Hand-over note, after the visit to the printer start-up

They lend large 3D printers to furniture makers and foundry pattern shops, and have users waiting for the first machines. They want an enclosed, floor-standing printer on wheels that melts plastic pellets and lays them down in layers. Plan for 60 a year. Users will do their own servicing, with wearing parts they can buy.

What it must do:
- Print parts up to 1800 mm wide, 1300 mm deep and 1300 mm high, weighing up to 200 kg.
- Print at 167 mm/s, with 20 mm/s in height, and put down at least 5 kg/h.
- Reach 350 °C at the nozzle and 120 °C under the part.
- Carry at least 40 kg of pellets, enough for a shift, and keep them dry.
- Let the operator watch with the doors shut, and take a full-width part out at the front.
- Stop all motion when a front door is opened, without losing heat or position. Nothing may drop if the power fails.

Where it goes:
- Indoor workshops at up to 30 °C.
- Floor space 3.0 m wide and 2.2 m deep, height 2.9 m, with doors shut and everything that sticks out included.
- Not over 1700 kg empty. It is rolled by hand on level floors, and lifted from the front or from either side by a truck whose tines are 125 mm wide and 45 mm thick, and can be set 900 to 1000 mm apart over centres.
- Single-phase 220 V, 45 A, so 10 kW in all; compressed air at 6 bar.
- Electrics to EN 60204-1.

Our shop and suppliers are what you would expect in machine building: machining, sheet metal, welding, plastics moulding and printing, castings, forgings, extrusions, rubber, plating and painting, plus the usual catalogue houses.

**Design reasoning**

**What has to move, and what can stand still**

The part is up to 1800 x 1300 x 1300 mm and 200 kg, and the floor space is 2.2 m deep. A bed that slides front to rear under a fixed bridge is the simplest printer, but a 1320 mm plate moving 1300 mm sweeps 2620 mm. That is out. A fixed bed with a rising gantry fits, but then both long rails, their beams and their drive have to rise too. I let the bed descend instead. The head runs across on a bridge, the bridge runs front to rear on the fixed frame, and those rails never leave it. The price is that I lift the part.

The bed with its carrier is about 173 kg by my estimate, so the lift is (173 + 200) x 9.81 = 3.7 kN.

**Lifting the bed without tilting it**

Two screws at mid-side would let an off-centre part tip the plate, so there are four 25 x 5 ball screws, each beside its own size 25 rail. One 750 W servo a side drives two screws through toothed belts at 2:1. Both together give 2 x 2.39 N·m x 2 x 0.95 x 0.9 x 2π / 5 mm = 10.3 kN. I limit the drives to 5 kN, a third above the load, so that a jam does less harm. At 20 mm/s the screws turn at 240 rpm and the motors at 480. Ball screws run back under load, so both motors have spring-applied brakes.

The bed plate is 12 mm aluminium, 1320 x 1820, faced on both sides, on twelve studs 560 mm apart. Between studs a spread 200 kg bends it about 0.04 mm (0.0058 qL⁴/D) in an inner bay; here every bay has a free edge, and the corner ones bend about twice that. The two 50 x 80 x 4 mm carrier beams below sag up to 0.4 mm more at mid-width, if their ends are free to turn; that comes on slowly, as the part grows. At 120 °C the farthest stud moves 1250 mm x 23.5e-6 x 100 K = 2.9 mm. The studs therefore slide in 15 mm holes, and three run in slots that point to one fixed spot. A glass-epoxy sheet on top holds the first layer.

**The bridge in a warm chamber**

The bridge spans 2124 mm between rails. An aluminium beam is light, but 20 K warmer it grows 0.5 mm more than the steel frame, and it bows against its steel rails. I take an 80 x 140 x 6 steel hollow section. Under a 23 kg head it sags about 0.04 mm.

Ball screws for the two fast axes lose. At 167 mm/s a 5 mm lead needs 2000 rpm, and a 25 mm screw 2 m long whirls near 1000. A coarser lead would pass, but the bare screw weighs nearly 8 kg, against 0.5 kg for a belt. Steel-corded HTD 5M belts, 25 mm wide on 40-tooth pulleys, move 200 mm a turn, so the motors run at 500 rpm through 10:1 reducers.

- Across: 1.27 N·m x 10 x 0.95 / 31.8 mm = 380 N. The head needs 70 N at 3 m/s².
- Front to rear: 2.39 N·m x 10 x 0.95 / 31.8 mm = 710 N. Bridge and head, about 95 kg, need 190 N at 2 m/s².

The second axis has a belt on each side, joined by a 20 mm cross shaft with the motor at its right end. The shaft winds up: at 1 m/s² the far belt lags about 0.1 mm. I accept that and keep acceleration low on fine work.

**A frame that is welded, with guides that are not**

At 60 a year nothing repays press tools or large moulds. The frame is sawn steel tube, welded: 80 mm square posts, and 80 x 100 x 6 beams under the bridge rails. Machining the finished weldment would take a mill with travels of about 1.7 by 2.2 m. Instead the rails sit on 10 mm pads, milled loose, set true on 2 mm peelable shims and screwed down. The plates that carry the screw bearings shift a few millimetres, and are clamped with the nut run up to them, so each screw lies in line with its rail.

Skins, doors and liners are 1.5 mm steel, laser-cut and mostly folded, which asks for straight bends and flanges that stop short of corners. The few hollow shapes, such as the hopper's lid and chute, are printed in nylon powder. Parts that need true seats, such as the feed throat and bearing housing, are milled from aluminium.

**Melting 5 kg an hour**

A bead 5 mm wide and 2 mm high at 167 mm/s is 1.7 cm³/s, or about 6 kg/h. I choose a 25 mm screw, about 14 diameters long, at up to 150 rpm. I expect it to need 43 N·m. A 1 kW servo through 20:1 gives 3.18 x 20 x 0.95² = 57 N·m, and about 48 in air at 50 °C. At 100 bar the melt pushes the screw up with 4.9 kN, and the roller thrust bearing is rated 25 kN.

Heat must not climb to the feed throat, or pellets stick there. A plain 50 mm barrel would conduct some 450 W from 350 °C. A neck 30 mm across and 40 mm long, round the bore, cuts that to under 70 W, which a small finned cooler of 0.5 K/W takes at some 30 K above the air round it. Whether soft grades still feed at that is to be tested. A rupture plug opens at 175 bar.

The extruder comes off its carriage by four screws from the front. With the nozzle and one set screw out, the screw draws out downward.

**Pellets, power and cables**

The bin hangs flat on the rear wall, under the overhang of the hood. It holds about 76 L, or 49 kg at 0.65 kg/L. A hot-air blower dries it, and an air jet blows pellets through a hose to a small hopper on the head.

Heat takes most of the supply: six bed mats 4.8 kW, barrel and nozzle 1.7 kW, dryer 1.0 kW, together 7.5 kW. That leaves 2.5 kW for drives and electronics.

The electrical bay fills the right side behind keyed doors, shut off from the chamber by a roof and by brushes in the bed's slots. Cables and hose reach the head through two chains, and the bed's cables run through a third. The left side's cables cross in a duct under the floor. A fan in the roof cools the motors up there: 400 m³/h carries 134 W per kelvin, so about 1 kW from 30 to 38 °C.

**Building it and getting back in**

Frame first, then castors, vertical guides and screws, liners, bed, bridge, head and wired backplate; after them the doors and skins, and last the bin, hood and roof. The roof lifts off in two halves over the upper drives, and the side doors reach the lift belts.

**Check against the brief**

The model that follows still lacks what I ask for below at the front doors and the side doors, and it can't be released without both. Before release, the brakes' holding torque must also be named and the hood's heat summed. The spares must be listed before the first machine is lent.

- Build volume: met. Travel is 1800 x 1300 mm, plus 50 mm to park, and the nozzle stands 1304 mm above the sheet with the bed down.
- 200 kg part: met on drive force, 5 kN against 3.7, with the part's centre up to 0.7 m to one side. The carrier's sag is to be tested.
- 167 and 20 mm/s: met by the drives. Print quality at speed is to be tested.
- 5 kg/h: 6 expected, to be tested.
- 350 °C and 120 °C: heaters are rated for both; to be tested at the plate's corners.
- 40 kg of pellets: met, 49 kg. Dryness is to be tested.
- Space: met. 2676 mm wide over the vent grilles, 1992 mm deep over the dryer, 2611 mm high over the roof ribs.
- Mass: rated 1300 kg. My sum by groups is higher, near 1480 kg, so the first machine goes on the scales. Both are under 1700.
- Tines: met if they are at least 1.5 m long from the front and 1.8 m from the side, two thirds of the 2662 mm width. From the side, 1.5 m would end only 170 mm past the machine's middle. Side ways are 212 x 95 mm inside, 970 apart; front ways 200 x 51 mm, 920 apart. The front leaves only 6 mm of height. The brief gives no tine length, so we must ask for it.
- Supply: met on the sum. Heaters 7.5 kW, extruder screw 0.7 (43 N·m at 150 rpm), lift and 24 V side 0.2 make 8.4 of 10 kW before losses; peaks are to be measured. Air at 6 bar suits the regulator, rated 10; whether it carries pellets up to the head is to be tested.
- Room at 30 °C: to be tested. The hood has little margin: the heat that rises into it from bed and barrel must be summed against the fan's 1 kW before release.
- Viewing and unloading: met. The doors are glazed, and open they stand about 1880 mm apart. A full-width part must first be lifted over the pad on which the nozzle is touched off, 3 mm proud of the sheet at the front right.
- Front doors: not met as drawn, and to be tested once changed. Their switches take torque off all drives, while heaters and encoders stay on, but bridge and head have no brakes and coast to rest. The door relay must get delayed contacts, so that the drives brake first: at 2 m/s² that takes 167² / (2 x 2000) = 7 mm.
- Power failure: not shown yet. Each brake must hold 0.7 N·m, or 1.0 with the part off-centre; the parts list must name a holding torque above that. Then to be tested with 200 kg.
- EN 60204-1: not shown yet; earth continuity, insulation, residual voltage and the stop functions are to be tested.
- Rolling by hand: to be tested. The four castors carry 700 kg each.
- Servicing: partly met. Belts, guides, bearings and heaters are catalogue parts; nozzle, screw and barrel must come from us. We must list these three as spares and keep them in stock, so that users can buy them too.
- 60 a year: met, with no special tooling.

One weak spot I don't accept: the side doors have keys but no switches, and belts run bare behind them. Each of the four must get a safety switch in the front doors' circuit, at the cost of some wiring.

Weak spots that stay open: the machine prints standing on braked castors, without levelling feet; if it rocks in trial prints, it must get them. The extruder has only about a tenth of torque in hand when its motor is hot, and the 43 N·m is my estimate, so it must be measured first. The bed's upper stops are locked 0.3 mm short of the hot nozzle, so they need care after work on the head, and the manual must tell users to reset them.

design.py (build123d, millimetres) builds the pieces and their assembly, and ends with product, the parts list, where each made piece names the folder of its shop programs. Its other words: bodies: what moves as one, the first standing still; joins: how the copies of a body hold; joints: a tree, each at 0 in the pose drawn; couples: gears, screws, belts and cables; cables: drawn only; order: each copy with the way it comes from, and how far; show: about six seconds of the product at work; bends: pressed aside as the other moves; carries: the load of its use; yearly: how many are made in a year; spec: the ratings, loads, sizes and flows of such a product; drives: what moves each axis; tools: tool points with their payload. Part 1 of 7:

FILE: design.py
"""Enclosed large-format pellet printer, build volume 1800 x 1300 x 1300.

The front is -x, the right side (electrical bay) is -y. The head travels along y (axis X),
the bridge along x (axis Y), the bed along z (axis Z); the extruder screw is axis E.
"""
import math
from collections import namedtuple
from functools import cache

from build123d import *


# ---- Housing
T, PANEL_R, BREAK_R = 1.5, 3, 8  # all skins; inner radius of the longest folds, and of the hood's shallow one
SIDE, UPPER, BODY = 1331, 975, 850  # half length; half depth above and below the flare
SKIRT_Y, HOOD_Y, OPENING = 1294, 1219, 970.5
Z_BASE = 145
Z_SKIRT, Z_SILL, Z_FLARE, Z_SOFFIT, Z_SEAM, Z_BREAK, Z_TOP = Z_BASE - T, 272, 1807, 1987, 2247, 2290, 2590
ROOF_T, ROOF_RIB, ROOF_RIB_X, ROOF_RIB_Y, ROOF_RIB_RAKE = 1, (40, 20), 915, (40, 600), 60  # each half of the roof and its ribs
SEAM_GAP, DOOR_GAP, SEAM_FLANGE, RIM = 0.5, 3, 55, 35
HATCH_X, HATCH_Z, HATCH_DEEP = (26, 595), (275, 1889), 20  # openings of the side doors; the left side repeats the right
HATCH_HINGE_Z, FRONT_HINGE_Z, HINGE_IN, HINGE_SCREWS = (480, 1080, 1680), (400, 1050, 1830), 10, 20
LATCH_X, LATCH_Z, PULL_Z, LATCH_THROW, LATCH_GRIP = 543, 1125, 1036, 12, HATCH_DEEP + 1
STOP_LIP = 13  # the bolt goes 5 behind it, so that its bevel of 6 meets the lip's edge
VENT, VENT_CUT, VENT_HOLES, VENT_X, VENT_Z = 150, 125, (137, 100), -714, (342, 1802)
SWITCH_X, SWITCH_Z, SWITCH_BOX, SWITCH_DEEP = -716, 512, 140, 70
AIR_X, AIR_Z, AIR_DEEP = (630, 810), (276, 630), 90
NOTCH_X, NOTCH_Z, NOTCH_Y = 773, (207, 267), -1255
INLET, MAINS_AT, MAINS_D, MAINS_HOLE = (796, -1290), (671, 747), 20, 25  # H07RN-F 3G10
FILTER_AT, VALVE_AT, AIR_HOLES = (695, 390), (749, 546), ((708, 556), (708, 520))
INSET_TOP, INSET_FOOT, INSET_Z, INSET_Y, LEDGE_Y = 763, 671, 2493, 1195, 1160
RECESS_TOP, RECESS_FOOT, RECESS_Z, RECESS_DEEP = 968, 765, 2351, 25
FASCIA_Y, FASCIA_DEEP, FASCIA_TOP, FASCIA_FOOT, TOP_FLANGE = 968, 20, 675, 466, 43
STRIP, STRIP_Z = (238, 18), 2143
DOOR_Y, DOOR_Z, DOOR_DEEP = (1.5, 966), (174, 1984), 25
WINDOW_Y, WINDOW_Z, WINDOW_CORNER, PANE_LAP, PANE_T = (44, 910), (225, 1932), 46, 15, 5
HANDLE_Y, HANDLE_Z, HANDLE_L, HANDLE_BOW, HANDLE_T = 82, 1078, 646, 78, 20
SCREEN, SCREEN_Y, SCREEN_Z, ARM_DEEP, ARM_W, ARM_Z, START_Z, STOP_Z = (262, 148), -1158, 1500, 39, 57, (1311, 1560), 1340, 1218
RIB_Y, RIB_Z, RIB = (105, 455, 815), (400, 1075, 1775), (40, 20)
NICHE_X, NICHE_Z, NICHE_DEEP, SHELF_Z = (-625, -505), (240, 1395), 60, (985, 1262)
COVER_X, COVER_Z, COVER_DEEP = (-650, -460), (1395, 1575, 1750), 95
LINER_SEAM, UPPER_LINER_X, UPPER_LINER_OFF, LINER_STAY = 1812, 746, 10, (30, 10)  # the upper liners lean off the wall, clear of the Z belts
DATA_Z, DATA_HOLE = (1378, 1422), (20, 24)
RACK_X, RACK_Z, RACK_DEEP, RACK_HOLES = (150, 225), 1200, 25, (170, 205)  # tool rack on the left liner
HOOD_FAN_AT, HOOD_FAN, HOOD_FAN_HOLE, HOOD_FAN_SCREWS, GUARD_T = (815, -320), (150, 172, 51), 146, 162, 2  # in the roof, behind the motors' reach
BRUSH_LAP = 12  # the brushes in the right wall's two slots lap the liners so far

# ---- Pellet bin on the rear wall
BIN_X, BIN_Y, BIN_W, BIN_Z, OUTLET_X, OUTLET_W = 958, -890, 800, (563, 902, 1640), 935, 44
BIN_KNEE, CLEAN_Y, CLEAN_Z = 620, (-1200, -960), (915, 1174)
BLOWER_Z, BLOWER_D, BLOWER_X, VENTURI_Z, DRAIN_Z = 1762, 150, (875, 1017), 491, 433
LANCE_X, LANCE_D, LANCE_Z, STAY_Z, BIN_LAP = 915, 35, (780, 1684), (1100, 1560), 90
DIFFUSER, LID_LIP, LID_GRIP = (48, 400, 25), (700, 15), 20
HOSE_D, SPIGOT, STUD_FLANGE, GASKET_T = 25, (20, 16), 2, 3  # hose of 19 bore; its spigots outside and inside

# ---- Frame
TUBE, WALL, POST_WALL, TIE_WALL = 80, 4, 5, 3
POST_X, FRAME_Y = BODY - T - TUBE / 2, 1062
INNER, OUTER, SPAN = FRAME_Y - TUBE / 2, FRAME_Y + TUBE / 2, POST_X - TUBE / 2
Z_FOOT, Z_FLOOR, Z_BEAM, BEAM_H, BEAM_WALL, TIE_X = 110, 170, 1990, 100, 6, 910
Z_DECK, Z_RIM = Z_BASE + TUBE, Z_BEAM + BEAM_H
HOOD_BRACKET_X, HOOD_BRACKET_W = 942, 28
FORK_X, FORK_W, FORK_Y, FORK_Z, FORK_RAKE = 485, 220, 1250, 46, 15
POCKET_Y, POCKET_W, POCKET_X, POCKET_Z = 460, 208, 830, 55
CASTOR_X, CASTOR_Y, CASTOR_H, CASTOR_HOLES, WHEEL_D, WHEEL_BASE = 755, 950, 100, 76, 75, 106
PAD, LINER, SLOT_X, DUCT_SLOT_X, SHIM = 12, INNER - T, (412, 450), 458, 2
FLOOR_T, FLOOR_JOIST, FLOOR_JOIST_Y, CROSS_DUCT = 2, (40, 20), range(-1000, 1001, 250), (60, 1180, 25)
Z_JOISTS = Z_FLOOR - FLOOR_JOIST[1]

# ---- Guides: rail width, height, waist; screw, counterbore depth; block height, gap, width, length, steel length, hole pitches, thread depth
Guide = namedtuple("Guide", "w h waist screw sink top gap block_w block_l steel along across deep")
SIZE_20, SIZE_25 = Guide(20, 17.5, 14.6, 5, 8.5, 30, 4.6, 44, 78, 50, 36, 32, 6), Guide(23, 22, 17, 6, 9, 40, 5.5, 48, 84, 58, 35, 35, 8)
RAIL_PITCH, BUFFER_D, BUFFER_H = 60, 20, 15
X_TRAVEL, Y_TRAVEL, Z_TRAVEL = 1800, 1300, 1300
BED_X, PARK = -15, 50  # the middle of the build area; the nozzle runs so far past its front edge, to park and purge beside the bed
TRIP, OVERTRAVEL = 8, 12  # beyond the working travel: the middle of the X and Y switches, and their buffers
Z_OVERTRAVEL, Z_APPROACH, FIRST_LAYER = (10, 2.3), 10, 2  # from the home switches down to the buffers, and from 1300 up to the stops; the upper switches come on so far before 1300, and the bed creeps on
X_ENDS, Y_ENDS = (-X_TRAVEL / 2, X_TRAVEL / 2), (BED_X - Y_TRAVEL / 2 - PARK, BED_X + Y_TRAVEL / 2)
STOP_BLOCK, BUFFER_AT = (25, 40, 50), 38

# ---- Z axis and bed
Z_POST_X, Z_SCREW_X, Z_HEAD, BRACKET_T, LEAD = 326, 465, 1780, 12, 5
Z_RAIL_X = Z_POST_X + TUBE / 2 + PAD
BRACKET_X = Z_RAIL_X + SIZE_25.top
Z_STOP_X, Z_STOP_H, Z_BUFFER = BRACKET_X + 5.5, 19.2, (13, 8)  # the upper stops screw 3 in or out, and are locked where the sheet is 0.3 under the hot nozzle; drawn for 350 C, when it is 1.4 longer
BRACKET_Z = (Z_DECK + PAD + Z_BUFFER[1] + Z_OVERTRAVEL[0], Z_HEAD - Z_STOP_H - Z_OVERTRAVEL[1] - Z_TRAVEL)
Z_RAIL_L, Z_RAIL_MID, Z_BLOCKS, Z_PAD = 1530, 1005, (296, 415), (1540, 60)  # the upper block ends below its bracket's edge, which alone meets the stop
Z_SWITCH_Z, HOLDER_T, HOLDER_H, HOLDER_SET = (BRACKET_Z[1] + Z_TRAVEL - Z_APPROACH, BRACKET_Z[0]), 3, 34, 8  # a bracket's edge runs past the switches; their holders slide 8 up or down
SUPPORT_PLATE, SUPPORT_BOLTS, SUPPORT_FLOAT, FOOT_FLOAT = (128, 74, 10), (100, 40), 3, 2.5  # the plates under both supports shift so far each way, to bring a screw in line with its nut
FOOT_SINK = 6  # a foot plate's screws are sunk, to pass under the niche
FLOAT_Z, FIXED_Z = Z_DECK + PAD, Z_HEAD + PAD + SHIM + SUPPORT_PLATE[2]  # the seats of the FF20 and the FK20
NUT_Z, NUT_BLOCK, NUT_D, NUT_PCD, NUT_ANGLES = 335, (65, 72, 45), 40, 51, (0, 45, 135, 180, 225, 315)
THREAD_Z, SUPPORT_PCD, SUPPORT_D, FLOAT_SEAT = (FLOAT_Z + 20, FIXED_Z - 30), 70, 57, 20.01  # k5 seat of the floating bearing
SADDLE_Z, SADDLE_T, SADDLE_WASHER, Z_TRACKS, Z_TEETH = FIXED_Z + 29, 5, (8.4, 23, 4), (FIXED_Z + 54, FIXED_Z + 72.5), (24, 48)
Z_MOTOR_OUT, Z_TAKE_UP = 82, 13  # the motor stands outside its two screws, and is drawn further out in slots to tension both belts
Z_MOTOR_Y, Z_CENTRES = FRAME_Y + Z_MOTOR_OUT, math.hypot(Z_SCREW_X, Z_MOTOR_OUT)
BED, BED_T, BED_Z, BUILD_SHEET = (1320, 1820), 12, 440, 1
CARRIER, CARRIER_Z, CARRIER_Y, JOIST, JOIST_WALL, JOIST_Y, STUD_X = (50, 80), 288, 900, 40, 3, (-840, -280, 280, 840), (-560, 0, 560)
JOIST_Z, CARRIER_X = CARRIER_Z + CARRIER[1], BRACKET_X - SHIM - PAD
CARRIER_PAD_Y, CARRIER_BOLT_Y = (795, 985), (810, 934, 970)
STUD_HOLE, WASHER, DISC_H = 15, (8.4, 24, 2), 1.2  # at 120 C the farthest studs stand 2.9 further out, and slide on their washers; ISO 7093; disc spring as fitted
GUIDED = {2: 90, 9: 0, 11: 90}  # three studs run in slots at these angles, which point to the plate's one fixed spot
APRON_X, APRON_Y, APRON_Z = 675, (835, 915), (275, 426)
MAT, MAT_Y = (600, 500, 11), (-560, 0, 560)
BED_DUCT, BED_DUCT_Z, BED_DUCT_R, BED_BOX_SIZE, BED_BOX_Y = ((438, 985), (505, 1038)), (410, 452), 30, (160, 60, 60), 640
SETTER_Y, SETTER_Z, SETTER_PROUD, SETTER_STROKE, SETTER_T = -870, 400, 3, 5, 2  # the nozzle setter stands under the parked nozzle, its pad 3 above the sheet

# ---- Gantry
BRIDGE_X, BRIDGE_TUBE, BRIDGE_WALL, SKIM = 139, (80, 140), 6, 1  # steel like its rails, belt and frame, so that all grow alike; SKIM is milled off for the rails and the end plates
BRIDGE_W, BRIDGE_H, SEAT_Y = BRIDGE_TUBE[0], BRIDGE_TUBE[1] - SKIM, INNER - 4
PLATE_T, END_PLATE_R, DOWEL_D, DOWEL_PRESS = 15, 8, 6, 0.03
Y_BLOCKS, X_BLOCKS, END_PLATE = 140, 130, (224, 164)
CARRIAGE_W = X_BLOCKS + 64
SWITCH_H, SWITCH_GAP, Y_TARGET, LEAD_WAY_Y, LEAD_WAY_D = 12, 2, (-70, -36), 960, 14  # a screw's head passes over the switches, and is set by its nut
Y_RAIL_Z = Z_RIM + PAD
Z_END_PLATE = Y_RAIL_Z + SIZE_20.top
Z_BRIDGE = Z_END_PLATE + PLATE_T
X_RAIL_X, X_RAIL_Z = BRIDGE_X - BRIDGE_W / 2 + SKIM, (Z_BRIDGE + 25, Z_BRIDGE + 115)
Y_MID = BRIDGE_X + sum(Y_ENDS) / 2
Y_STOP, X_STOP = ((ends[1] - ends[0] + length) / 2 + OVERTRAVEL + BUFFER_H for ends, length in ((Y_ENDS, END_PLATE[0]), (X_ENDS, CARRIAGE_W)))
Y_RAIL_L, X_RAIL_L, PAD_PITCH, PAD_SCREWS_APART = 2 * Y_STOP - 2, 2 * X_STOP + 2, 200, 42
PULLEY_TEETH, BELT_PITCH, PULLEY_R, BELT_T, BELT_W, TRACK = 40, 5, 31.25, 1.75, 25, 51  # HTD 5M; TRACK: belt's middle above its beam
SHAFT_X, SHAFT_Z, SHAFT_D, SHAFT_Y, Y_IDLER_X, X_PULLEY_Y = -810, Z_BEAM + BEAM_H / 2, 20, (-1275, 1180), 900, 1040
Y_BELT_Y, X_BELT_Z, Y_GEAR_Y = OUTER + TRACK, Z_BRIDGE + BRIDGE_H + TRACK, -1195
X_GEAR_Z, MOUNT_T, SLIDE_T, SLIDE_WASHER = X_BELT_Z + 36, 6, 12, (6.4, 17, 3)
LEAD_IN, GROMMET_D, HOSE_HOLE, FLOOR_HOLE = 0.5, 18, 32, 40
KEY_W, KEY_L, KEY_DEEP, KEYWAY_TO, KEY_Y = 6, 28, 3.5, 12.8, (-1235, -1164, 1164)  # DIN 6885 on 20 mm shafts; a pulley's set screw bears on its key
CLAMP, CLAMP_HOLES, SQUARING = (120, 52), (100, 38), 3  # each Y clamp slides 3 each way, more than half a tooth, to square the bridge
CHAIN_H, Y_CHAIN_AT, X_CHAIN_AT, Z_CHAIN_Z = 40, (BRIDGE_X + 25, -1247), 240, 1110
Y_CHAIN, X_CHAIN, Z_CHAIN = (430, 430, 100, 75), (530, 530, 120, 75), (780, 60, 75, 50)  # fixed run, moving run, bend radius, width
TROUGH_Z = Z_BRIDGE + 5

# ---- Servos: flange, pilot, bolt circle, screw, shaft, shaft length, key width
Servo = namedtuple("Servo", "flange pilot pcd screw shaft shaft_l key")
FLANGE_60, FLANGE_80 = Servo(60, 50, 70, 5, 14, 30, 5), Servo(80, 70, 90, 6, 19, 35, 6)
X_MOTOR_L, MOTOR_L, E_MOTOR_L, BRAKE_MOTOR_L, X_GEAR_L, E_GEAR_L, Y_GEAR_L = 110, 135, 155, 170, 90, 110, 110
X_RATIO, Y_RATIO, E_RATIO = 10, 10, 20

# ---- Head
Z_TIP, Z_BARREL, Z_THROAT, Z_HOUSING, Z_GEAR = 1745, 1787, 2130, 2195, 2315
HEAD_W, HEAD_BACK, HEAD_PLATE_T, HEAD_SCREW_Z, EAR_Y, EAR_Z = 80, 55, 12, (2224, 2286), 65, (2237, 2299)
HOUSING_BACK = HEAD_BACK - HEAD_PLATE_T
BORE, BARREL_D, BARREL_FLANGE, BARREL_PCD, SPIGOT_D, CHAMBER_D, NOZZLE_THREAD, ORIFICE = 25, 50, 78, 64, 36, 56, 30, 4
NECK_D, NECK_L, FLANGE_T, FUNNEL_Z = 30, 40, 12, Z_THROAT + 14  # the thin neck is the heat break: 4.4 K/W
HONED_L, POCKET_D = 12 * BORE, 25.5  # the bore is finished so far up from the nozzle; above, it opens to a feed pocket
NOZZLE_D, NOZZLE_SEAT_Z, MELT_WAY, NOZZLE_HEATER_L = 36, Z_BARREL + 19, 8, 20
PLUG_D, PLUG_PITCH, PLUG_Z, PLUG_L, PLUG_RECESS = 12.7, 1.27, 1814, 27, 0.3  # the rupture plug stands ahead of the flight, its tip 0.3 back in the wall
PORT_TIP, PORT_TIP_L, PORT_CORE, PORT_THREAD_L = 7.97, 5.7, 11.5, 15  # the standard 1/2-20 UNF melt port: tip bore, 45 degree seat, relief and thread
BOSS_D, BOSS_W, BOSS_FACE, BOSS_L = 76, 52, 37, 24  # round the port: a collar with flats
SCREW_D, SCREW_PITCH, FLIGHT_W, SCREW_TIP_L, COLLAR_Z, SHANK_Z = 24.85, 25, 3, 18, 2190, (2202, 2271)
ROOT = ((10.5, 1821), (10.5, 1905), (7.5, 2030), (7.5, 2165))  # radius and height: metering zone, conical compression zone, feed zone
SCREW_KEY_L, LOCK_Z, LOCK_DEEP = 22, 2246, 1.5
Z_THRUST, Z_RADIAL, COUPLING_Z, COUPLING_WINDOW_Z = 2207, 2223, (2235, 2305), 2272
HEATER_Z, HEATER_L, HEATER_GAP, CUT_OUT_Z = (1828, 1918, 2008), 70, 2, (1908, 1998)
PROBE_Z = (CUT_OUT_Z[0], HEATER_Z[2] + HEATER_L / 2)  # zone 1 is the nozzle, zone 2 the two lower bands, zone 3 the upper one
FEED_Z, FEED_W, HOPPER_X, HOPPER_D, HOPPER_Z, HOPPER_EARS = 2173, 30, -95, 80, (2285, 2425), 60
SHROUD_X, SHROUD_Z, SHROUD_IN, LEAD_HOLE, BLOWER_POST = 52, (1780, 1835, 2122), 9, (31, 2100), 8

# ---- Electrical bay
PANEL_T, PANEL_X, PANEL_Z, EARTH_X, MAINS_Z = 5, 560, (330, 1620), 388, 440
PANEL_Y = -OUTER - STUD_FLANGE - PANEL_T
DRIVE_X, DRIVE_Z, RELAY_X, ROW_Z, DIN_Z = (-480, -410, -240, 100, 170), 1400, (100, 160, 220, 400, 460), 1000, 600
DIN_L, DIN_HOLES = 720, (-345, 0, 345)
BAY_ROOF_T, BAY_ROOF_Y, BAY_ROOF_LIP, BAY_SEAL = 2, T + 4 - SIDE, 30, (20, 3)  # inside of the roof's outer lip; foam between it and the skin
GLAND, GLAND_AT = (130, 80), ((-700, -1153), (256, -1247))  # where the cables leave the bay: to the Y drive and the hood, and to the Y chain
BOARD, BOARD_T, BOARD_X, SUPPLY_X, STANDOFF = (180, 130), 1.6, -170, -450, 10
BOARD_HOLES = [(u, v) for u in (-70, 0, 70) for v in (-45, 0, 45) if u or v]
PORTS = {  # the control board's plug-in terminals: the edge (right, upper, left, lower) and the place along it
    **{f"drive {k + 1}": (1, 32 * k - 64) for k in range(5)}, "right Z top": (0, -25), "head": (0, 15), "X home": (0, 48),
    "bed": (2, 51), "right Z home": (2, 36), "Y home": (2, 22), "screen": (2, 5), "contactor": (2, -10), "strip": (2, -22), "fan": (2, -40),
    "supply": (3, -70), "safety": (3, -50), "left Z home": (3, -30), "left Z top": (3, -15), "valve": (3, 0), "relays": (3, 44)}

PITCH = {3: 0.5, 4: 0.7, 5: 0.8, 6: 1, 8: 1.25, 10: 1.5, 12: 1.75}
CLEARANCE = {2.9: 3.4, 3: 3.4, 4: 4.5, 4.2: 4.8, 5: 5.5, 6: 6.6, 8: 9, 10: 11}
PILOT = {2.9: 2.3, 4.2: 3.2}
CLINCH = {3: (4.2, 6.3, 1.5), 4: (5.4, 7.9, 2), 5: (6.4, 8.7, 2), 6: (8.7, 11, 4)}  # self-clinching nuts: hole, body, height


# ======================================================================== features and places
CUT = Mode.SUBTRACT
UP, DOWN, FRONT, REAR, LEFT, RIGHT = (0, 0, 1), (0, 0, -1), (-1, 0, 0), (1, 0, 0), (0, 1, 0), (0, -1, 0)
HERE, HALF_TURN, END_FOR_END = Location(), Rot(0, 0, 180), Pos(0, 2 * FRAME_Y, 0) * Rot(0, 0, 180)
BOTH = [HERE, HALF_TURN]
CORNERS = [HERE, END_FOR_END, HALF_TURN, HALF_TURN * END_FOR_END]  # rear left, front left, front right, rear right
PM = (1, -1)


def at(point, z=UP, x=None):
    """A place whose own z (and x) point the given ways."""
    return Location(Plane(origin=point, z_dir=z, x_dir=x or (LEFT if abs(z[0]) > 0.9 else REAR)))


def each(outer, inner):
    return [a * b for a in outer for b in inner]


def grid(dx, dy, z=0):
    return [Pos(i * dx / 2, j * dy / 2, z) for i in PM for j in PM]


def square(pcd, z=0):
    return grid(pcd / math.sqrt(2), pcd / math.sqrt(2), z)


def block(x0, x1, y0, y1, z0, z1, mode=Mode.ADD, places=(HERE,)):
    with Locations(*each(places, [Pos((x0 + x1) / 2, (y0 + y1) / 2, (z0 + z1) / 2)])):
        Box(abs(x1 - x0), abs(y1 - y0), abs(z1 - z0), mode=mode)


def rod(d, z0, z1, mode=Mode.ADD, places=(HERE,)):
    with Locations(*each(places, [Pos(0, 0, (z0 + z1) / 2)])):
        Cylinder(d / 2, abs(z1 - z0), mode=mode)


def outline(points, plane=Plane.XY):
    return Face(Wire.make_polygon([plane.from_local_coords(p) for p in points]))


def prism(points, amount, plane=Plane.XY, mode=Mode.ADD):
    extrude(outline(points, plane), amount=amount, dir=plane.z_dir, mode=mode)


def polygon(across, sides, z0, z1, mode=Mode.ADD, place=HERE):
    r = across / 2 / math.cos(math.pi / sides)
    prism([(r * math.cos((2 * k + 1) * math.pi / sides), r * math.sin((2 * k + 1) * math.pi / sides)) for k in range(sides)], z1 - z0, Plane(place).offset(z0), mode)


def turned(profile, mode=Mode.ADD, places=(HERE,)):
    """Revolves a profile of (radius, height) about z."""
    solid = Solid.revolve(outline(profile, Plane.XZ), 360, Axis.Z)
    add([place * solid for place in places], mode=mode)


def lead_in(d, place):
    """The chamfer at the mouth of a bore; place looks out of it."""
    turned([(0, 0), (d / 2 + LEAD_IN, 0), (d / 2, -LEAD_IN), (0, -LEAD_IN)], CUT, [place])


def slots(length, width, z0, z1, places=(HERE,), mode=CUT):
    a, r = (length - width) / 2, width / 2
    rim = Wire([Edge.make_line((-a, -r), (a, -r)), Edge.make_three_point_arc((a, -r), (a + r, 0), (a, r)),
                Edge.make_line((a, r), (-a, r)), Edge.make_three_point_arc((-a, r), (-a - r, 0), (-a, -r))])
    add([place * Pos(0, 0, z0) * Solid.extrude(Face(rim), (0, 0, z1 - z0)) for place in places], mode=mode)


def rounded(w, h, r):
    face = Face.make_rect(w, h)
    return face.fillet_2d(r, face.vertices())


def tube(w, h, wall, length, place):
    """Hollow section along the place's z, w along its x."""
    section = Face(rounded(w, h, 2 * wall).outer_wire(), [rounded(w - 2 * wall, h - 2 * wall, wall).outer_wire()])
    extrude(place * section, amount=length, dir=Plane(place).z_dir)


def clear(*patterns):
    """Clearance holes for these screws."""
    for p in patterns:
        rod(CLEARANCE[p.d], 0.5, -p.length, CUT, p.places)


def tap(*patterns, past=6):
    """Tapped holes (pilot holes, for tapping screws) through the plate or wall that these screws end in."""
    for p in patterns:
        rod(PILOT.get(p.d, p.d), 0, -p.length - past, CUT, p.places)


def clinch_holes(*patterns):
    """Holes for the self-clinching nuts that these screws end in."""
    for p in patterns:
        rod(CLINCH[p.d][0], 0.5, -p.length, CUT, p.places)


def tap_blind(*patterns):
    for p in patterns:
        core, thread = (p.d - PITCH[p.d]) / 2, p.length + 2 * PITCH[p.d]
        floor = thread + 2 * PITCH[p.d]
        turned([(0, 0), (p.d / 2, 0), (p.d / 2, -thread), (core, -thread), (core, -floor), (0, -floor - 0.6 * core)], CUT, p.places)


def on_x(x, points):
    return [(x, y, z) for y, z in points]


def on_y(y, points):
    return [(x, y, z) for x, z in points]


def on_z(z, points):
    return [(x, y, z) for x, y in points]


def rect(u0, u1, v0, v1):
    return [(u0, v0), (u1, v0), (u1, v1), (u0, v1)]


def flange(a, b, way, height, inset=0):
    """The facet that stands on the edge a-b, reaches so far that way, and is shorter by inset at both ends."""
    a, b, out = Vector(a), Vector(b), Vector(way) * height
    step = (b - a).normalized() * inset
    return [a + step, b - step, b - step + out, a + step + out]


def tray(corners, way, height, edges=None, inset=T + 0.2):
    """A base and the flanges on its edges (all, or those listed)."""
    return [corners] + [flange(corners[k], corners[(k + 1) % len(corners)], way, height, inset) for k in edges or range(len(corners))]


def strip(section, way, length):
    """The facets of a folded section, drawn so far that way."""
    return [flange(a, b, way, length) for a, b in zip(section, section[1:])]


def sheet(t, out, *facets, r=None):
    """Folded sheet with inner radius t, or r (one for all bends, or one each). The facets are outlines on one of its faces, sharp-cornered; the first one looks toward out,
    and each other one is bent from an earlier one with which it shares an edge."""
    def sides(loop):
        return list(zip(loop, loop[1:] + loop[:1]))

    def normal(loop):
        return sum((a.cross(b) for a, b in sides(loop)), Vector()).normalized()

    def shared(child):
        for k, parent in enumerate(loops):
            for a, b in sides(parent):
                e = (b - a).normalized()
                for c, d in sides(child):
                    lo, hi = sorted(((c - a).dot(e), (d - a).dot(e)))
                    if max((c - a).cross(e).length, (d - a).cross(e).length) < 1e-4 and min(hi, (b - a).length) - max(lo, 0) > 1:
                        return k, a, e, (b - a).length, lo, hi, (d - c).dot(e) > 0
        raise ValueError("a facet shares no edge")

    first = [Vector(p) for p in facets[0]]
    loops, bends = [first if normal(first).dot(Vector(out)) > 0 else first[::-1]], []
    faces = [Face(Wire.make_polygon(loops[0]))]
    for facet, inner in zip(facets[1:], r if isinstance(r, tuple) else [r or t] * len(facets)):
        child = [Vector(p) for p in facet]
        k, a, e, length, lo, hi, reverse = shared(child)
        loops.append(child[::-1] if reverse else child)
        faces.append(Face(Wire.make_polygon(loops[-1])))
        n = normal(loops[k])
        u, v = e.cross(n), e.cross(normal(loops[-1]))
        radius = inner + t * (v.dot(n) < 0)
        angle = u.get_angle(v)
        back = radius * math.tan(math.radians(angle / 2))
        for j, way, own, other in ((k, -u, (0, length), (lo, hi)), (-1, v, (lo, hi), (0, length))):  # the bend's room, with reliefs
            start = other[0] - 2 * t if other[0] - own[0] > 6 * t else own[0] - 4 * back
            end = other[1] + 2 * t if own[1] - other[1] > 6 * t else own[1] + 4 * back
            faces[j] = faces[j].cut(Face(Wire.make_polygon(flange(a + e * start, a + e * end, way, back)))).faces()[0]
        bends.append((k, len(loops) - 1, a, e, u, v, n, angle, radius, back))
    solids = [Solid.extrude(face, normal(loop) * -t) for face, loop in zip(faces, loops)]
    for k, j, a, e, u, v, n, angle, radius, back in bends:
        spans = [[(Vector(p) - a).dot(e) for p in faces[i].vertices() if (Vector(p) - line).cross(e).length < 1e-4] for i, line in ((k, a - u * back), (j, a + v * back))]
        p, q = (a - u * back + e * s for s in (max(map(min, spans)), min(map(max, spans))))
        side = 1 if v.dot(n) < 0 else -1
        solids.append(Solid.revolve(Face(Wire.make_polygon(flange(p, q, n, -t))), angle, Axis(p - n * radius * side, e * side)))
    add(solids[0].fuse(*solids[1:], tol=1e-5).clean() if bends else solids[0])


def mirrored(facets, x=1, y=1):
    return [[(x * p[0], y * p[1], p[2]) for p in map(tuple, facet)] for facet in facets]


# ======================================================================== parts list and screw patterns
PIECES, PLACES = {}, {}
Pattern = namedtuple("Pattern", "name d length places")
CAP, BUTTON, SUNK, GRUB, TAPPING = "ISO4762", "ISO7380", "ISO10642", "ISO4026", "TAPPING"


def made(name, material, finish, places=(HERE,), **more):
    PIECES[name], PLACES[name] = {"folder": name.lower().replace(" ", "_"), "material": material, "finish": finish, **more}, list(places)


def bought(name, sold_as, material, finish, grams, places, **more):
    PIECES[name], PLACES[name] = {"bought": sold_as, "material": material, "finish": finish, "grams": grams, **more}, list(places)


def screws(name, standard, d, length, places):
    """Screws of one job. Each place is the face under a head, with z out of the work."""
    PIECES[name], PLACES[name] = {"bought": f"{standard} {'' if standard == TAPPING else 'M'}{d}x{length}"}, list(places)
    return Pattern(name, d, length, list(places))


def nuts(name, standard, d, places):
    PIECES[name], PLACES[name] = {"bought": f"{standard} M{d}"}, list(places)


def behind(pattern, grip):
    """Where the nuts of these screws sit."""
    return each(pattern.places, [at((0, 0, -grip), DOWN)])


def clinch_nuts(name, pattern, grip):
    nuts(name, "CLINCH", pattern.d, behind(pattern, grip))


def threads(d, places, z0, z1, male=False, pitch=None):
    ends = lambda place, z: [round(v, 3) for v in (place * Pos(0, 0, z)).position]
    return [{"male": male, "d": d, "pitch": pitch or PITCH[d], "from": ends(p, z0), "to": ends(p, z1)} for p in places]


def rail_holes(guide, length):
    count = int((length - 14) // RAIL_PITCH) + 1
    return [Pos((k - (count - 1) / 2) * RAIL_PITCH, 0, guide.h - guide.sink) for k in range(count)]


# Where the units lie. A rail's own x runs along it, and z stands on its seat.
Z_RAILS = each(CORNERS, [at((Z_RAIL_X, FRAME_Y, Z_RAIL_MID), REAR, UP)])
Z_CARS = each(CORNERS, [at((Z_RAIL_X, FRAME_Y, z), REAR, UP) for z in Z_BLOCKS])
Y_RAILS = [Pos(Y_MID, s * FRAME_Y, Y_RAIL_Z) for s in PM]
Y_CARS = each(Y_RAILS, [Pos(BRIDGE_X - Y_MID + s * Y_BLOCKS / 2, 0, 0) for s in PM])
PAD_SEATS = each(Y_RAILS, [Pos(k * PAD_PITCH, 0, 0) for k in range(-4, 5)])
Z_PAD_STATIONS = [Pos((k + 0.5) * PAD_PITCH, 0, 0) for k in range(-4, 4)]
Z_PAD_SEATS = each(Z_RAILS, Z_PAD_STATIONS)
X_RAILS = [at((X_RAIL_X, 0, z), FRONT, LEFT) for z in X_RAIL_Z]
X_CARS = each(X_RAILS, [Pos(s * X_BLOCKS / 2, 0, 0) for s in PM])
Z_AXES = each(CORNERS, [Pos(Z_SCREW_X, FRAME_Y, 0)])
Z_PULLEYS = [axis * Pos(0, 0, Z_TRACKS[k % 2]) for k, axis in enumerate(Z_AXES)]
Z_MOTORS = each(BOTH, [Pos(0, Z_MOTOR_Y, SADDLE_Z)])
X_GEAR, E_GEAR = at((BRIDGE_X, X_PULLEY_Y, X_GEAR_Z), DOWN, LEFT), at((0, 0, Z_GEAR), DOWN, RIGHT)
Y_GEAR = at((SHAFT_X, Y_GEAR_Y, SHAFT_Z), LEFT, UP)
X_MOTOR, E_MOTOR = X_GEAR * Pos(0, 0, -X_GEAR_L), E_GEAR * Pos(0, 0, -E_GEAR_L)
Y_INPUT = at((Y_GEAR_L, 0, -40), FRONT, LEFT)
Y_MOTOR = Y_GEAR * Y_INPUT
PULLEYS = [at((SHAFT_X, s * Y_BELT_Y, SHAFT_Z), (0, s, 0), UP) for s in PM] + [at((BRIDGE_X, X_PULLEY_Y, X_BELT_Z), UP, LEFT)]
BEARING_UNITS = [at((SHAFT_X, s * y, SHAFT_Z), (0, s * out, 0), REAR) for y, out in ((OUTER, 1), (INNER, -1)) for s in PM]  # a pair takes each belt's pull
TENSIONERS = [at((Y_IDLER_X, s * OUTER, SHAFT_Z), (0, s, 0), REAR) for s in PM] + [at((BRIDGE_X, -X_PULLEY_Y, Z_BRIDGE + BRIDGE_H), UP, RIGHT)]
Y_CLAMPS = [Pos(BRIDGE_X, s * Y_BELT_Y, SHAFT_Z + PULLEY_R + BELT_T) for s in PM]
X_CLAMP = at((BRIDGE_X - PULLEY_R - BELT_T, 0, X_BELT_Z), FRONT, LEFT)
Y_CLAMP_H, X_CLAMP_H = Z_END_PLATE - SHAFT_Z - PULLEY_R - BELT_T, BRIDGE_X - PULLEY_R - BELT_T - HEAD_BACK - PLATE_T
CHAINS = [at((*Y_CHAIN_AT, Z_BEAM), UP, FRONT), at((X_CHAIN_AT, 0, TROUGH_Z), UP, LEFT), at((-SPAN, -FRAME_Y, Z_CHAIN_Z), REAR, DOWN)]
CHAIN_ENDS = [place * Pos(a - b, 0, 2 * r + CHAIN_H + 6.5) for place, (a, b, r, w) in zip(CHAINS, (Y_CHAIN, X_CHAIN, Z_CHAIN))]
Y_MARK, X_MARK = Pos(BRIDGE_X, -FRAME_Y, Y_RAIL_Z) * Pos(*Y_TARGET), at((X_RAIL_X, 0, sum(X_RAIL_Z) / 2), FRONT, LEFT)  # under the targets
STOPS = each(Y_RAILS, each(BOTH, [Pos(-Y_STOP, 0)])) + each([X_MARK], each(BOTH, [Pos(-X_STOP, 0)]))  # a stop's own x points at the plate that it stops
BUFFER_STUD = at((0, 0, BUFFER_AT), REAR)
HOLDERS = [turn * Pos(0, 0, z) for z in Z_SWITCH_Z for turn in BOTH]  # two above, two below
Z_SWITCH = at((BRACKET_X + BRACKET_T / 2, OUTER - 4 + SWITCH_GAP + SWITCH_H, 0), RIGHT, FRONT)  # on its holder
HOME_SWITCHES = [*each(HOLDERS[:2], [Z_SWITCH]), Y_MARK * Pos(Y_ENDS[0] - TRIP, 0), X_MARK * Pos(X_ENDS[0] - TRIP, 0),
                 *each(HOLDERS[2:], [Z_SWITCH]), Y_MARK * Pos(Y_ENDS[1] + TRIP, 0), X_MARK * Pos(X_ENDS[1] + TRIP, 0) * HALF_TURN]  # one at each end; Z homes at the bottom
SWITCH_HOLES = [Pos(-19, s * 5.5, SWITCH_H - 4) for s in PM]
CASTORS = [Pos(i * CASTOR_X, j * CASTOR_Y, CASTOR_H) * Rot(0, 0, 45 - 45 * i) for i, j in ((1, 1), (-1, 1), (-1, -1), (1, -1))]
# A door's frame: the origin on its hinge line, x toward its free edge, y into the machine.
HATCH_AXIS, DOOR_AXIS = (HATCH_X[0] + DOOR_GAP + HINGE_IN, HINGE_IN - SIDE), (BODY - HINGE_IN, DOOR_Y[1] - HINGE_IN)
HATCH_HINGES = each(BOTH, [at((s * HATCH_AXIS[0], HATCH_AXIS[1], z), (0, 0, s), (s, 0, 0)) for s in (-1, 1) for z in HATCH_HINGE_Z])
DOOR_HINGES = [at((-DOOR_AXIS[0], s * DOOR_AXIS[1], z), (0, 0, s), (0, -s, 0)) for s in PM for z in FRONT_HINGE_Z]
DOOR_REACH, HATCH_REACH = LINER - DOOR_AXIS[1], HATCH_AXIS[0] - T
VENTS = [at((VENT_X, -SIDE, z), RIGHT) for z in VENT_Z]
ISOLATOR = at((SWITCH_X, SWITCH_DEEP - SIDE, SWITCH_Z), RIGHT)
REGULATOR, VALVE = (at((x, AIR_DEEP - SIDE, z), RIGHT) for x, z in (FILTER_AT, VALVE_AT))
CONSOLE = at((-BODY, SCREEN_Y, 0), FRONT, RIGHT)  # its y is the height
DATA_SEATS = [at((ARM_W / 2, z, ARM_DEEP / 2 - 2), REAR, DOWN) for z in DATA_Z]  # in the console's right side
MAINS_ENTRY = at((MAINS_AT[0], -SIDE, MAINS_AT[1]), RIGHT)
WAY_X, WAY_Z = 720, (VENTURI_Z, 535, 570)  # where hose, air tube and dryer's cable pass the liner
GROMMETS = [*[at((x, AIR_DEEP - SIDE, z), RIGHT) for x, z in AIR_HOLES], CONSOLE * Pos(0, START_Z + 60, 0), at((BODY, BIN_Y - 45, VENTURI_Z), REAR), at((BODY, BIN_Y, BLOWER_Z - 40), REAR),
            *[at((WAY_X, -LINER, z), LEFT) for z in WAY_Z[1:]]]  # air recess, console, rear wall, liner
CATCH_GROMMETS = each(BOTH, [Pos(750, 45, Z_FLOOR + FLOOR_T)])
HOSE_GROMMETS, FLOOR_GROMMETS = [at((BODY, BIN_Y, VENTURI_Z), REAR), at((WAY_X, -LINER, WAY_Z[0]), LEFT)], each(BOTH, [Pos(0, 1150, Z_BASE + 3)])
LEAD_GROMMET = at((LEAD_HOLE[0], -HEAD_W / 2 - T, LEAD_HOLE[1]), RIGHT)
SHROUD_TILT = math.degrees(math.atan2(SHROUD_IN, SHROUD_Z[1] - SHROUD_Z[0]))
BLOWERS = each(BOTH, [at((x, y, SHROUD_Z[1]), z, along) * Rot(SHROUD_TILT, 0, 0) * Pos(0, -26, BLOWER_POST - T)
                      for x, y, z, along in ((0, -HEAD_W / 2 - T, RIGHT, REAR), (-SHROUD_X, 0, FRONT, RIGHT))])
on_panel = lambda x, z: at((x, PANEL_Y, z), RIGHT)
DRIVES, RELAYS = [on_panel(x, DRIVE_Z) for x in DRIVE_X], [on_panel(x, ROW_Z) for x in RELAY_X]
SUPPLY, MAINS_FILTER, DIN, BOARD_AT = on_panel(SUPPLY_X, ROW_Z), on_panel(SUPPLY_X, DIN_Z), on_panel(0, DIN_Z), on_panel(BOARD_X, ROW_Z)
STUDS = [Pos(x, y, 0) for y in JOIST_Y for x in STUD_X]
PLAIN_STUDS = [place for k, place in enumerate(STUDS, 1) if k not in GUIDED]
BED_BOX = HALF_TURN * at((CARRIER_X, BED_BOX_Y, CARRIER_Z + CARRIER[1] / 2), REAR)
SETTER, BED_FRONT = Pos(Y_ENDS[0], SETTER_Y, SETTER_Z), BED_X - BED[0] / 2
FAN_GUARDS = each(BOTH, [Pos(*HOOD_FAN_AT, Z_TOP + ROOF_T)])  # over the fan, and over the inlet at the front left
TOP_CATCH = at((0, 0, Z_FLOOR + Z_BEAM), DOWN, REAR)  # the catch on the sill, turned over
POST_Z, LINER_STAY_Z, SLIDE_SLOTS = (595, 979, 1363), (715, 1183, 1724), (-48, -80)
PANEL_STUDS = [at((s * Z_POST_X, -OUTER, z), RIGHT) for s in PM for z in (400, 970, 1540)]
CABLE_CLIPS = [on_panel(x, MAINS_Z) for x in (400, 100, -450)]
pair = lambda dx, dy, z: [Pos(s * dx, s * dy, z) for s in PM]

CASTOR_BOLTS = screws("Castor bolt", CAP, 8, 14, each(CASTORS, each(grid(CASTOR_HOLES, CASTOR_HOLES, -5), [at((0, 0, 0), DOWN)])))
Z_RAIL_SCREWS = screws("Z rail screw", CAP, 6, 22, each(Z_RAILS, rail_holes(SIZE_25, Z_RAIL_L)))
Y_RAIL_SCREWS = screws("Y rail screw", CAP, 5, 16, each(Y_RAILS, rail_holes(SIZE_20, Y_RAIL_L)))
X_RAIL_SCREWS = screws("X rail screw", CAP, 5, 20, each(X_RAILS, rail_holes(SIZE_20, X_RAIL_L)))
PAD_SCREWS = screws("Y pad screw", BUTTON, 6, 20, each(PAD_SEATS, pair(0, PAD_SCREWS_APART / 2, 0)))
STOP_HOLES = each([Pos(-STOP_BLOCK[0] / 2, 0)], pair(0, 12, STOP_BLOCK[2]))
STOP_SCREWS = screws("Stop block screw", CAP, 6, 60, each(STOPS, STOP_HOLES))
Z_PAD_HOLES = each(Z_PAD_STATIONS, pair(0, PAD_SCREWS_APART / 2, 0))
Z_PAD_SCREWS = screws("Z pad screw", BUTTON, 5, 20, each(Z_RAILS, Z_PAD_HOLES))
Z_STOPS = screws("Z stop screw", CAP, 8, 22, each(CORNERS, [at((Z_STOP_X, FRAME_Y, Z_HEAD + 8 - Z_STOP_H), DOWN)]))
Z_BUFFERS = Pattern("", 8, 10, each(CORNERS, [Pos(Z_STOP_X, FRAME_Y, FLOAT_Z)]))
HOLDER_HOLES = [at((Z_POST_X + s * 16, OUTER + HOLDER_T, 0), LEFT, UP) for s in PM]
nuts("Z stop nut", "ISO4032", 8, each(Z_STOPS.places, [Pos(0, 0, 8 - Z_STOP_H)]))
Z_CAR_SCREWS = screws("Z block screw", CAP, 6, 18, each(Z_CARS, grid(SIZE_25.along, SIZE_25.across, SIZE_25.top + BRACKET_T)))
Y_CAR_SCREWS = screws("Y block screw", CAP, 5, 20, each(Y_CARS, grid(SIZE_20.along, SIZE_20.across, SIZE_20.top + PLATE_T)))
X_CAR_SCREWS = screws("X block screw", CAP, 5, 20, each(X_CARS, grid(SIZE_20.along, SIZE_20.across, SIZE_20.top + PLATE_T)))
NUT_HOLES = [Rot(0, 0, a) * Pos(NUT_PCD / 2, 0, 0) for a in NUT_ANGLES]
NUT_FACE = BRACKET_X + BRACKET_T + NUT_BLOCK[0]
NUT_SCREWS = screws("Ball nut screw", CAP, 6, 20, each(Z_AXES, each(NUT_HOLES, [at((0, 0, NUT_Z - 10), DOWN)])))
NUT_BLOCK_SCREWS = screws("Nut housing screw", CAP, 6, 75, each(CORNERS, [at((NUT_FACE, FRAME_Y + s * 28, NUT_Z + z), REAR) for s in PM for z in (9, 36)]))
FIXED_SCREWS = screws("Fixed support screw", CAP, 6, 22, each(Z_AXES, square(SUPPORT_PCD, FIXED_Z + 12)))
FLOAT_SCREWS = screws("Floating support screw", CAP, 6, 14, each(Z_AXES, square(SUPPORT_PCD, FLOAT_Z + 5)))
SUPPORT_SCREWS = screws("Support plate screw", CAP, 8, 25, each(Z_AXES, grid(*SUPPORT_BOLTS, FIXED_Z + SADDLE_WASHER[2])))
FOOT_SCREWS = screws("Foot plate screw", BUTTON, 6, 16, each(Z_AXES, [Pos(SUPPORT_BOLTS[0] / 2, s * 18, FLOAT_Z - FOOT_SINK + SLIDE_WASHER[2]) for s in PM]))
SADDLE_SCREWS = screws("Saddle screw", CAP, 8, 20, each(BOTH, [Pos(0, Z_MOTOR_Y, 0) * p for p in grid(190, 48, Z_HEAD + PAD + SADDLE_T + SADDLE_WASHER[2])]))
motor_bolts = lambda places, size: each(places, each(square(size.pcd, -8), [at((0, 0, 0), DOWN)]))
Z_MOTOR_SCREWS = screws("Z motor screw", CAP, 6, 20, motor_bolts(Z_MOTORS, FLANGE_80))
nuts("Z motor nut", "ISO7040", 6, behind(Z_MOTOR_SCREWS, 8 + SADDLE_T))
screws("Y motor screw", CAP, 6, 18, motor_bolts([Y_MOTOR], FLANGE_80))
screws("X motor screw", CAP, 5, 16, motor_bolts([X_MOTOR], FLANGE_60))
screws("E motor screw", CAP, 6, 18, motor_bolts([E_MOTOR], FLANGE_80))
X_GEAR_SCREWS = screws("X reducer screw", CAP, 6, 14, motor_bolts([X_GEAR], FLANGE_80))
E_GEAR_SCREWS = screws("E reducer screw", CAP, 6, 18, motor_bolts([E_GEAR], FLANGE_80))
Y_GEAR_SCREWS = screws("Y reducer screw", CAP, 6, 16, each([Y_GEAR], square(80, MOUNT_T)))
Y_MOUNT_SCREWS = screws("Y mount screw", CAP, 6, 12, each([Pos(SHAFT_X, -FRAME_Y, Z_RIM + MOUNT_T)], grid(56, 32)))
X_MOUNT_X = BRIDGE_X + BRIDGE_W / 2 + 2 * MOUNT_T
X_MOUNT_SCREWS = screws("X mount screw", CAP, 6, 22, each([at((X_MOUNT_X, X_PULLEY_Y, Z_BRIDGE + 100), REAR)], grid(60, 40)))
screws("Z pulley set screw", GRUB, 5, 10, [p * at((17.5, 0, -14), REAR) for p in Z_PULLEYS])
screws("Motor pulley set screw", GRUB, 5, 6, [p * at((18, 0, Z_TRACKS[0] - 14 - SADDLE_Z), REAR) for p in Z_MOTORS])
screws("Pulley set screw", GRUB, 6, 8, [p * at((20.5, 0, 21), REAR) for p in PULLEYS])
screws("Bearing set screw", GRUB, 5, 5, [p * at((0, s * 15, 29.5), (0, s, 0)) for p, s in zip(BEARING_UNITS, (-1, 1, 1, -1))])

BEARING_BOLTS = screws("Bearing bolt", CAP, 10, 30, each(BEARING_UNITS, pair(45, 0, 11)))
screws("Idler bolt", CAP, 10, 65, each(TENSIONERS, [Pos(0, 0, TRACK + 16)]))
SLIDE_SCREWS = screws("Slide screw", CAP, 6, 22, each(TENSIONERS, [Pos(x, 0, SLIDE_T + SLIDE_WASHER[2]) for x in SLIDE_SLOTS]))
JACK_BLOCK_SCREWS = screws("Jack block screw", CAP, 6, 20, each(TENSIONERS, each([Pos(-125, 0, 0)], pair(0, 16, 12))))
nuts("Jack nut", "ISO4032", 6, behind(screws("Jack screw", GRUB, 6, 45, each(TENSIONERS, [at((-145, 0, 6), FRONT)])), 30))
Y_CLAMP_SCREWS = screws("Y clamp screw", CAP, 6, 90, each(Y_CLAMPS, grid(*CLAMP_HOLES, Y_CLAMP_H + PLATE_T + SLIDE_WASHER[2])))
X_CLAMP_SCREWS = screws("X clamp screw", CAP, 6, 60, each([X_CLAMP], grid(*CLAMP_HOLES, X_CLAMP_H + PLATE_T)))
BRIDGE_BOLTS = screws("Bridge bolt", CAP, 6, 22, [at((BRIDGE_X + i * 22, j * FRAME_Y + k * 28, Z_END_PLATE), DOWN) for j in PM for i in PM for k in PM])
DOWELS = [Pos(BRIDGE_X, j * FRAME_Y + k * 28, Z_BRIDGE - 8) for j in PM for k in PM]
CARRIER_BOLTS = screws("Carrier bolt", CAP, 8, 25, [at((i * (BRACKET_X + BRACKET_T), j * y, CARRIER_Z + z), (i, 0, 0)) for i in PM for j in PM for y in CARRIER_BOLT_Y for z in (20, 60)])
STUD_SCREWS = screws("Levelling stud", SUNK, 8, 90, each(STUDS, [Pos(0, 0, BED_Z)]))  # the kind that is threaded up to the head
nuts("Stud lock nut", "ISO4032", 8, behind(STUD_SCREWS, BED_T))
nuts("Levelling nut", "ISO4032", 8, each(STUDS, [Pos(0, 0, JOIST_Z + JOIST + WASHER[2])]))
nuts("Stud foot nut", "ISO7040", 8, behind(STUD_SCREWS, BED_Z - JOIST_Z + DISC_H))
CHAIN_SCREWS = screws("Chain screw", BUTTON, 4, 8, each(CHAINS, each([Pos(20, 0, 0)], pair(0, 12, 3))))
clinch_nuts("Chain nut", CHAIN_SCREWS._replace(places=CHAIN_SCREWS.places[:4]), 5)
CHAIN_END_SCREWS = screws("Chain end screw", BUTTON, 4, 8, each(CHAIN_ENDS, each([Pos(25, 0, 0)], pair(0, 12, 3))))
BAY_ROOF_SCREWS = screws("Bay roof screw", BUTTON, 6, 10, [at((x, -FRAME_Y, Z_BEAM - BAY_ROOF_T), DOWN) for x in range(-700, 701, 350)])
X_TROUGH_SCREWS = screws("X trough screw", BUTTON, 5, 12, [at((BRIDGE_X + BRIDGE_W / 2 + 2, y, TROUGH_Z + 55), REAR) for y in (-900, -300, 300, 900)])
Y_ARM_SCREWS = screws("Y arm screw", CAP, 5, 16, [Pos(BRIDGE_X + s * 16, -1140, Z_BRIDGE + 3) for s in PM])
X_ARM_SCREWS = screws("X arm screw", CAP, 5, 16, [at((HEAD_BACK + PLATE_T + 3, 25 + s * 18, 2395), REAR) for s in PM])
Z_ARM_SCREWS = screws("Z arm screw", BUTTON, 4, 8, [at((-NUT_FACE - 3, -FRAME_Y + s * 14, NUT_Z + 28), FRONT) for s in PM])
BED_DUCT_SCREWS = screws("Bed duct screw", BUTTON, 4, 12, [HALF_TURN * at((BRACKET_X + BRACKET_T + 4, BED_DUCT[0][1] + y, BED_DUCT_Z[0] - 10), REAR) for y in (6, 18)])
BED_BOX_SCREWS = screws("Bed box screw", BUTTON, 5, 10, each([BED_BOX], pair(BED_BOX_SIZE[0] / 2 + 10, 0, 3)))
SETTER_HOLES = [at((BED_FRONT - SETTER_T, SETTER_Y + s * 12, BED_Z - BED_T / 2), FRONT) for s in PM]
SENSOR_SCREWS = screws("Sensor bracket screw", BUTTON, 5, 12, each(HOLDERS, HOLDER_HOLES) + SETTER_HOLES)
HOLDER_SCREWS, SETTER_SCREWS = (SENSOR_SCREWS._replace(places=places) for places in (each(HOLDERS, HOLDER_HOLES), SETTER_HOLES))
opposite = lambda pattern: pattern._replace(places=each([HALF_TURN], pattern.places))
HOME_SCREWS = screws("Home switch screw", CAP, 3, 16, each(HOME_SWITCHES, SWITCH_HOLES))
TARGETS = screws("Home target", CAP, 6, 20, [mark * at((0, 0, SWITCH_H + SWITCH_GAP + 6), DOWN) for mark in (Y_MARK, X_MARK)])
nuts("Target nut", "ISO4032", 6, each([Y_MARK, X_MARK], [at((0, 0, SIZE_20.top), DOWN)]))
HEAD_SCREWS = screws("Head screw", SUNK, 6, 25, [at((HEAD_BACK, s * 32, z), REAR) for s in PM for z in HEAD_SCREW_Z])
EAR_SCREWS = screws("Head plate screw", CAP, 6, 25, [at((HOUSING_BACK, s * EAR_Y, z), FRONT) for s in PM for z in EAR_Z])  # the extruder comes off by these, from the front
THROAT_SCREWS = screws("Throat screw", CAP, 6, 75, each(grid(64, 64, Z_THROAT), [at((0, 0, 0), DOWN)]))
BARREL_SCREWS = screws("Barrel screw", CAP, 6, 25, each(square(BARREL_PCD, Z_THROAT - FLANGE_T), [at((0, 0, 0), DOWN)]))
COUPLING_SCREWS = screws("Coupling set screw", GRUB, 6, 8, [at((0, -20.5, COUPLING_Z[1] - 14), RIGHT)])
LOCK_SCREW = screws("Shank set screw", GRUB, 6, 12, [at((-20.5, 0, LOCK_Z), FRONT)])  # with this and the nozzle out, the screw draws out downward
KEY_SCREW = screws("Key screw", BUTTON, 3, 12, [at((0, -20.5, SHANK_Z[1] - SCREW_KEY_L / 2), RIGHT)])
CHUTE_SCREWS = screws("Chute screw", CAP, 4, 12, [at((-HEAD_W / 2 - 6, s * 23.5, FEED_Z + z), FRONT) for s in PM for z in (-11, 11)])
SHROUD_SCREWS = screws("Shroud screw", BUTTON, 4, 8, each(BOTH, [at((s * 12, -HEAD_W / 2 - T, Z_THROAT + 12), RIGHT) for s in PM]))
HEAD_BOX = at((0, -HEAD_W / 2, FEED_Z + 17), RIGHT)
HEAD_BOX_SCREWS = screws("Terminal box screw", CAP, 4, 10, each([HEAD_BOX * Pos(0, -27, 0)], pair(20, 0, 3)))
COOLER = HALF_TURN * HEAD_BOX
COOLER_SCREWS = screws("Cooler screw", CAP, 4, 10, each([HALF_TURN], HEAD_BOX_SCREWS.places))
screws("Blower screw", BUTTON, 3, 16, each(BLOWERS, pair(17, 17, 10)))
PIECES["Blower standoff"], PLACES["Blower standoff"] = {"bought": f"STANDOFF M3x{BLOWER_POST}"}, each(BLOWERS, pair(17, 17, -BLOWER_POST))
HOPPER_RODS = screws("Hopper rod", "ROD", 5, 180, each([Pos(HOPPER_X, 0, 0) * Rot(0, 0, HOPPER_EARS)], pair(48, 0, HOPPER_Z[1] + 23)))
nuts("Hopper knob", "DIN466", 5, each(HOPPER_RODS.places, [Pos(0, 0, -13)]))
nuts("Hopper nut", "ISO4032", 5, behind(HOPPER_RODS, HOPPER_Z[1] - HOPPER_Z[0] + 33))
PROBES = Pattern("", 6, 6, [at((BARREL_D / 2, 0, z), REAR) for z in PROBE_Z])
CUT_OUTS = Pattern("", 6, 6, [at((0, -BARREL_D / 2, z), RIGHT) for z in CUT_OUT_Z])
PLUG = at((0, 0, PLUG_Z), FRONT)  # its z runs out from the barrel's axis

FLOOR_SCREWS = screws("Floor screw", BUTTON, 4, 6, [Pos(i * 783, j * y, Z_FLOOR + FLOOR_T) for i in PM for j in PM for y in (150, 510, 860)])
screws("Sill screw", BUTTON, 4, 6, [Pos(-810, s * y, Z_FLOOR + T) for s in PM for y in (400, 760)])
CATCH_SCREWS = screws("Catch screw", BUTTON, 4, 10, [Pos(-810, s * 30, Z_FLOOR + T + 3) for s in PM])
TOP_CATCH_SCREWS = screws("Top catch screw", BUTTON, 4, 8, each([TOP_CATCH], CATCH_SCREWS.places))
clinch_nuts("Top catch nut", TOP_CATCH_SCREWS, 3 + T)
REAR_FOOT_SCREWS = screws("Rear panel screw", BUTTON, 4, 8, [Pos(810, s * y, Z_FLOOR + 2 * T) for s in PM for y in (30, 400, 760)])
SOFFIT_SCREWS = screws("Soffit screw", BUTTON, 4, 8, [at((i * TIE_X, j * y, Z_BEAM - T - T * (i > 0)), DOWN) for i in PM for j in PM for y in (120, 480, 760)])
LINER_SCREWS = screws("Liner screw", BUTTON, 4, 8, [at((x, s * LINER, z), (0, -s, 0)) for s in PM for x, z in (
    *((i * x, z) for i in PM for x in (Z_POST_X, 480, 720) for z in (200, SHAFT_Z)), *((i * x, z) for i in PM for x in (Z_POST_X, POST_X) for z in POST_Z),
    *((i * x, Z_HEAD + PAD / 2) for i in PM for x in (255, 510, 650)), *((0, z) for z in (200, *LINER_STAY_Z, Z_HEAD + PAD / 2, SHAFT_Z)))])
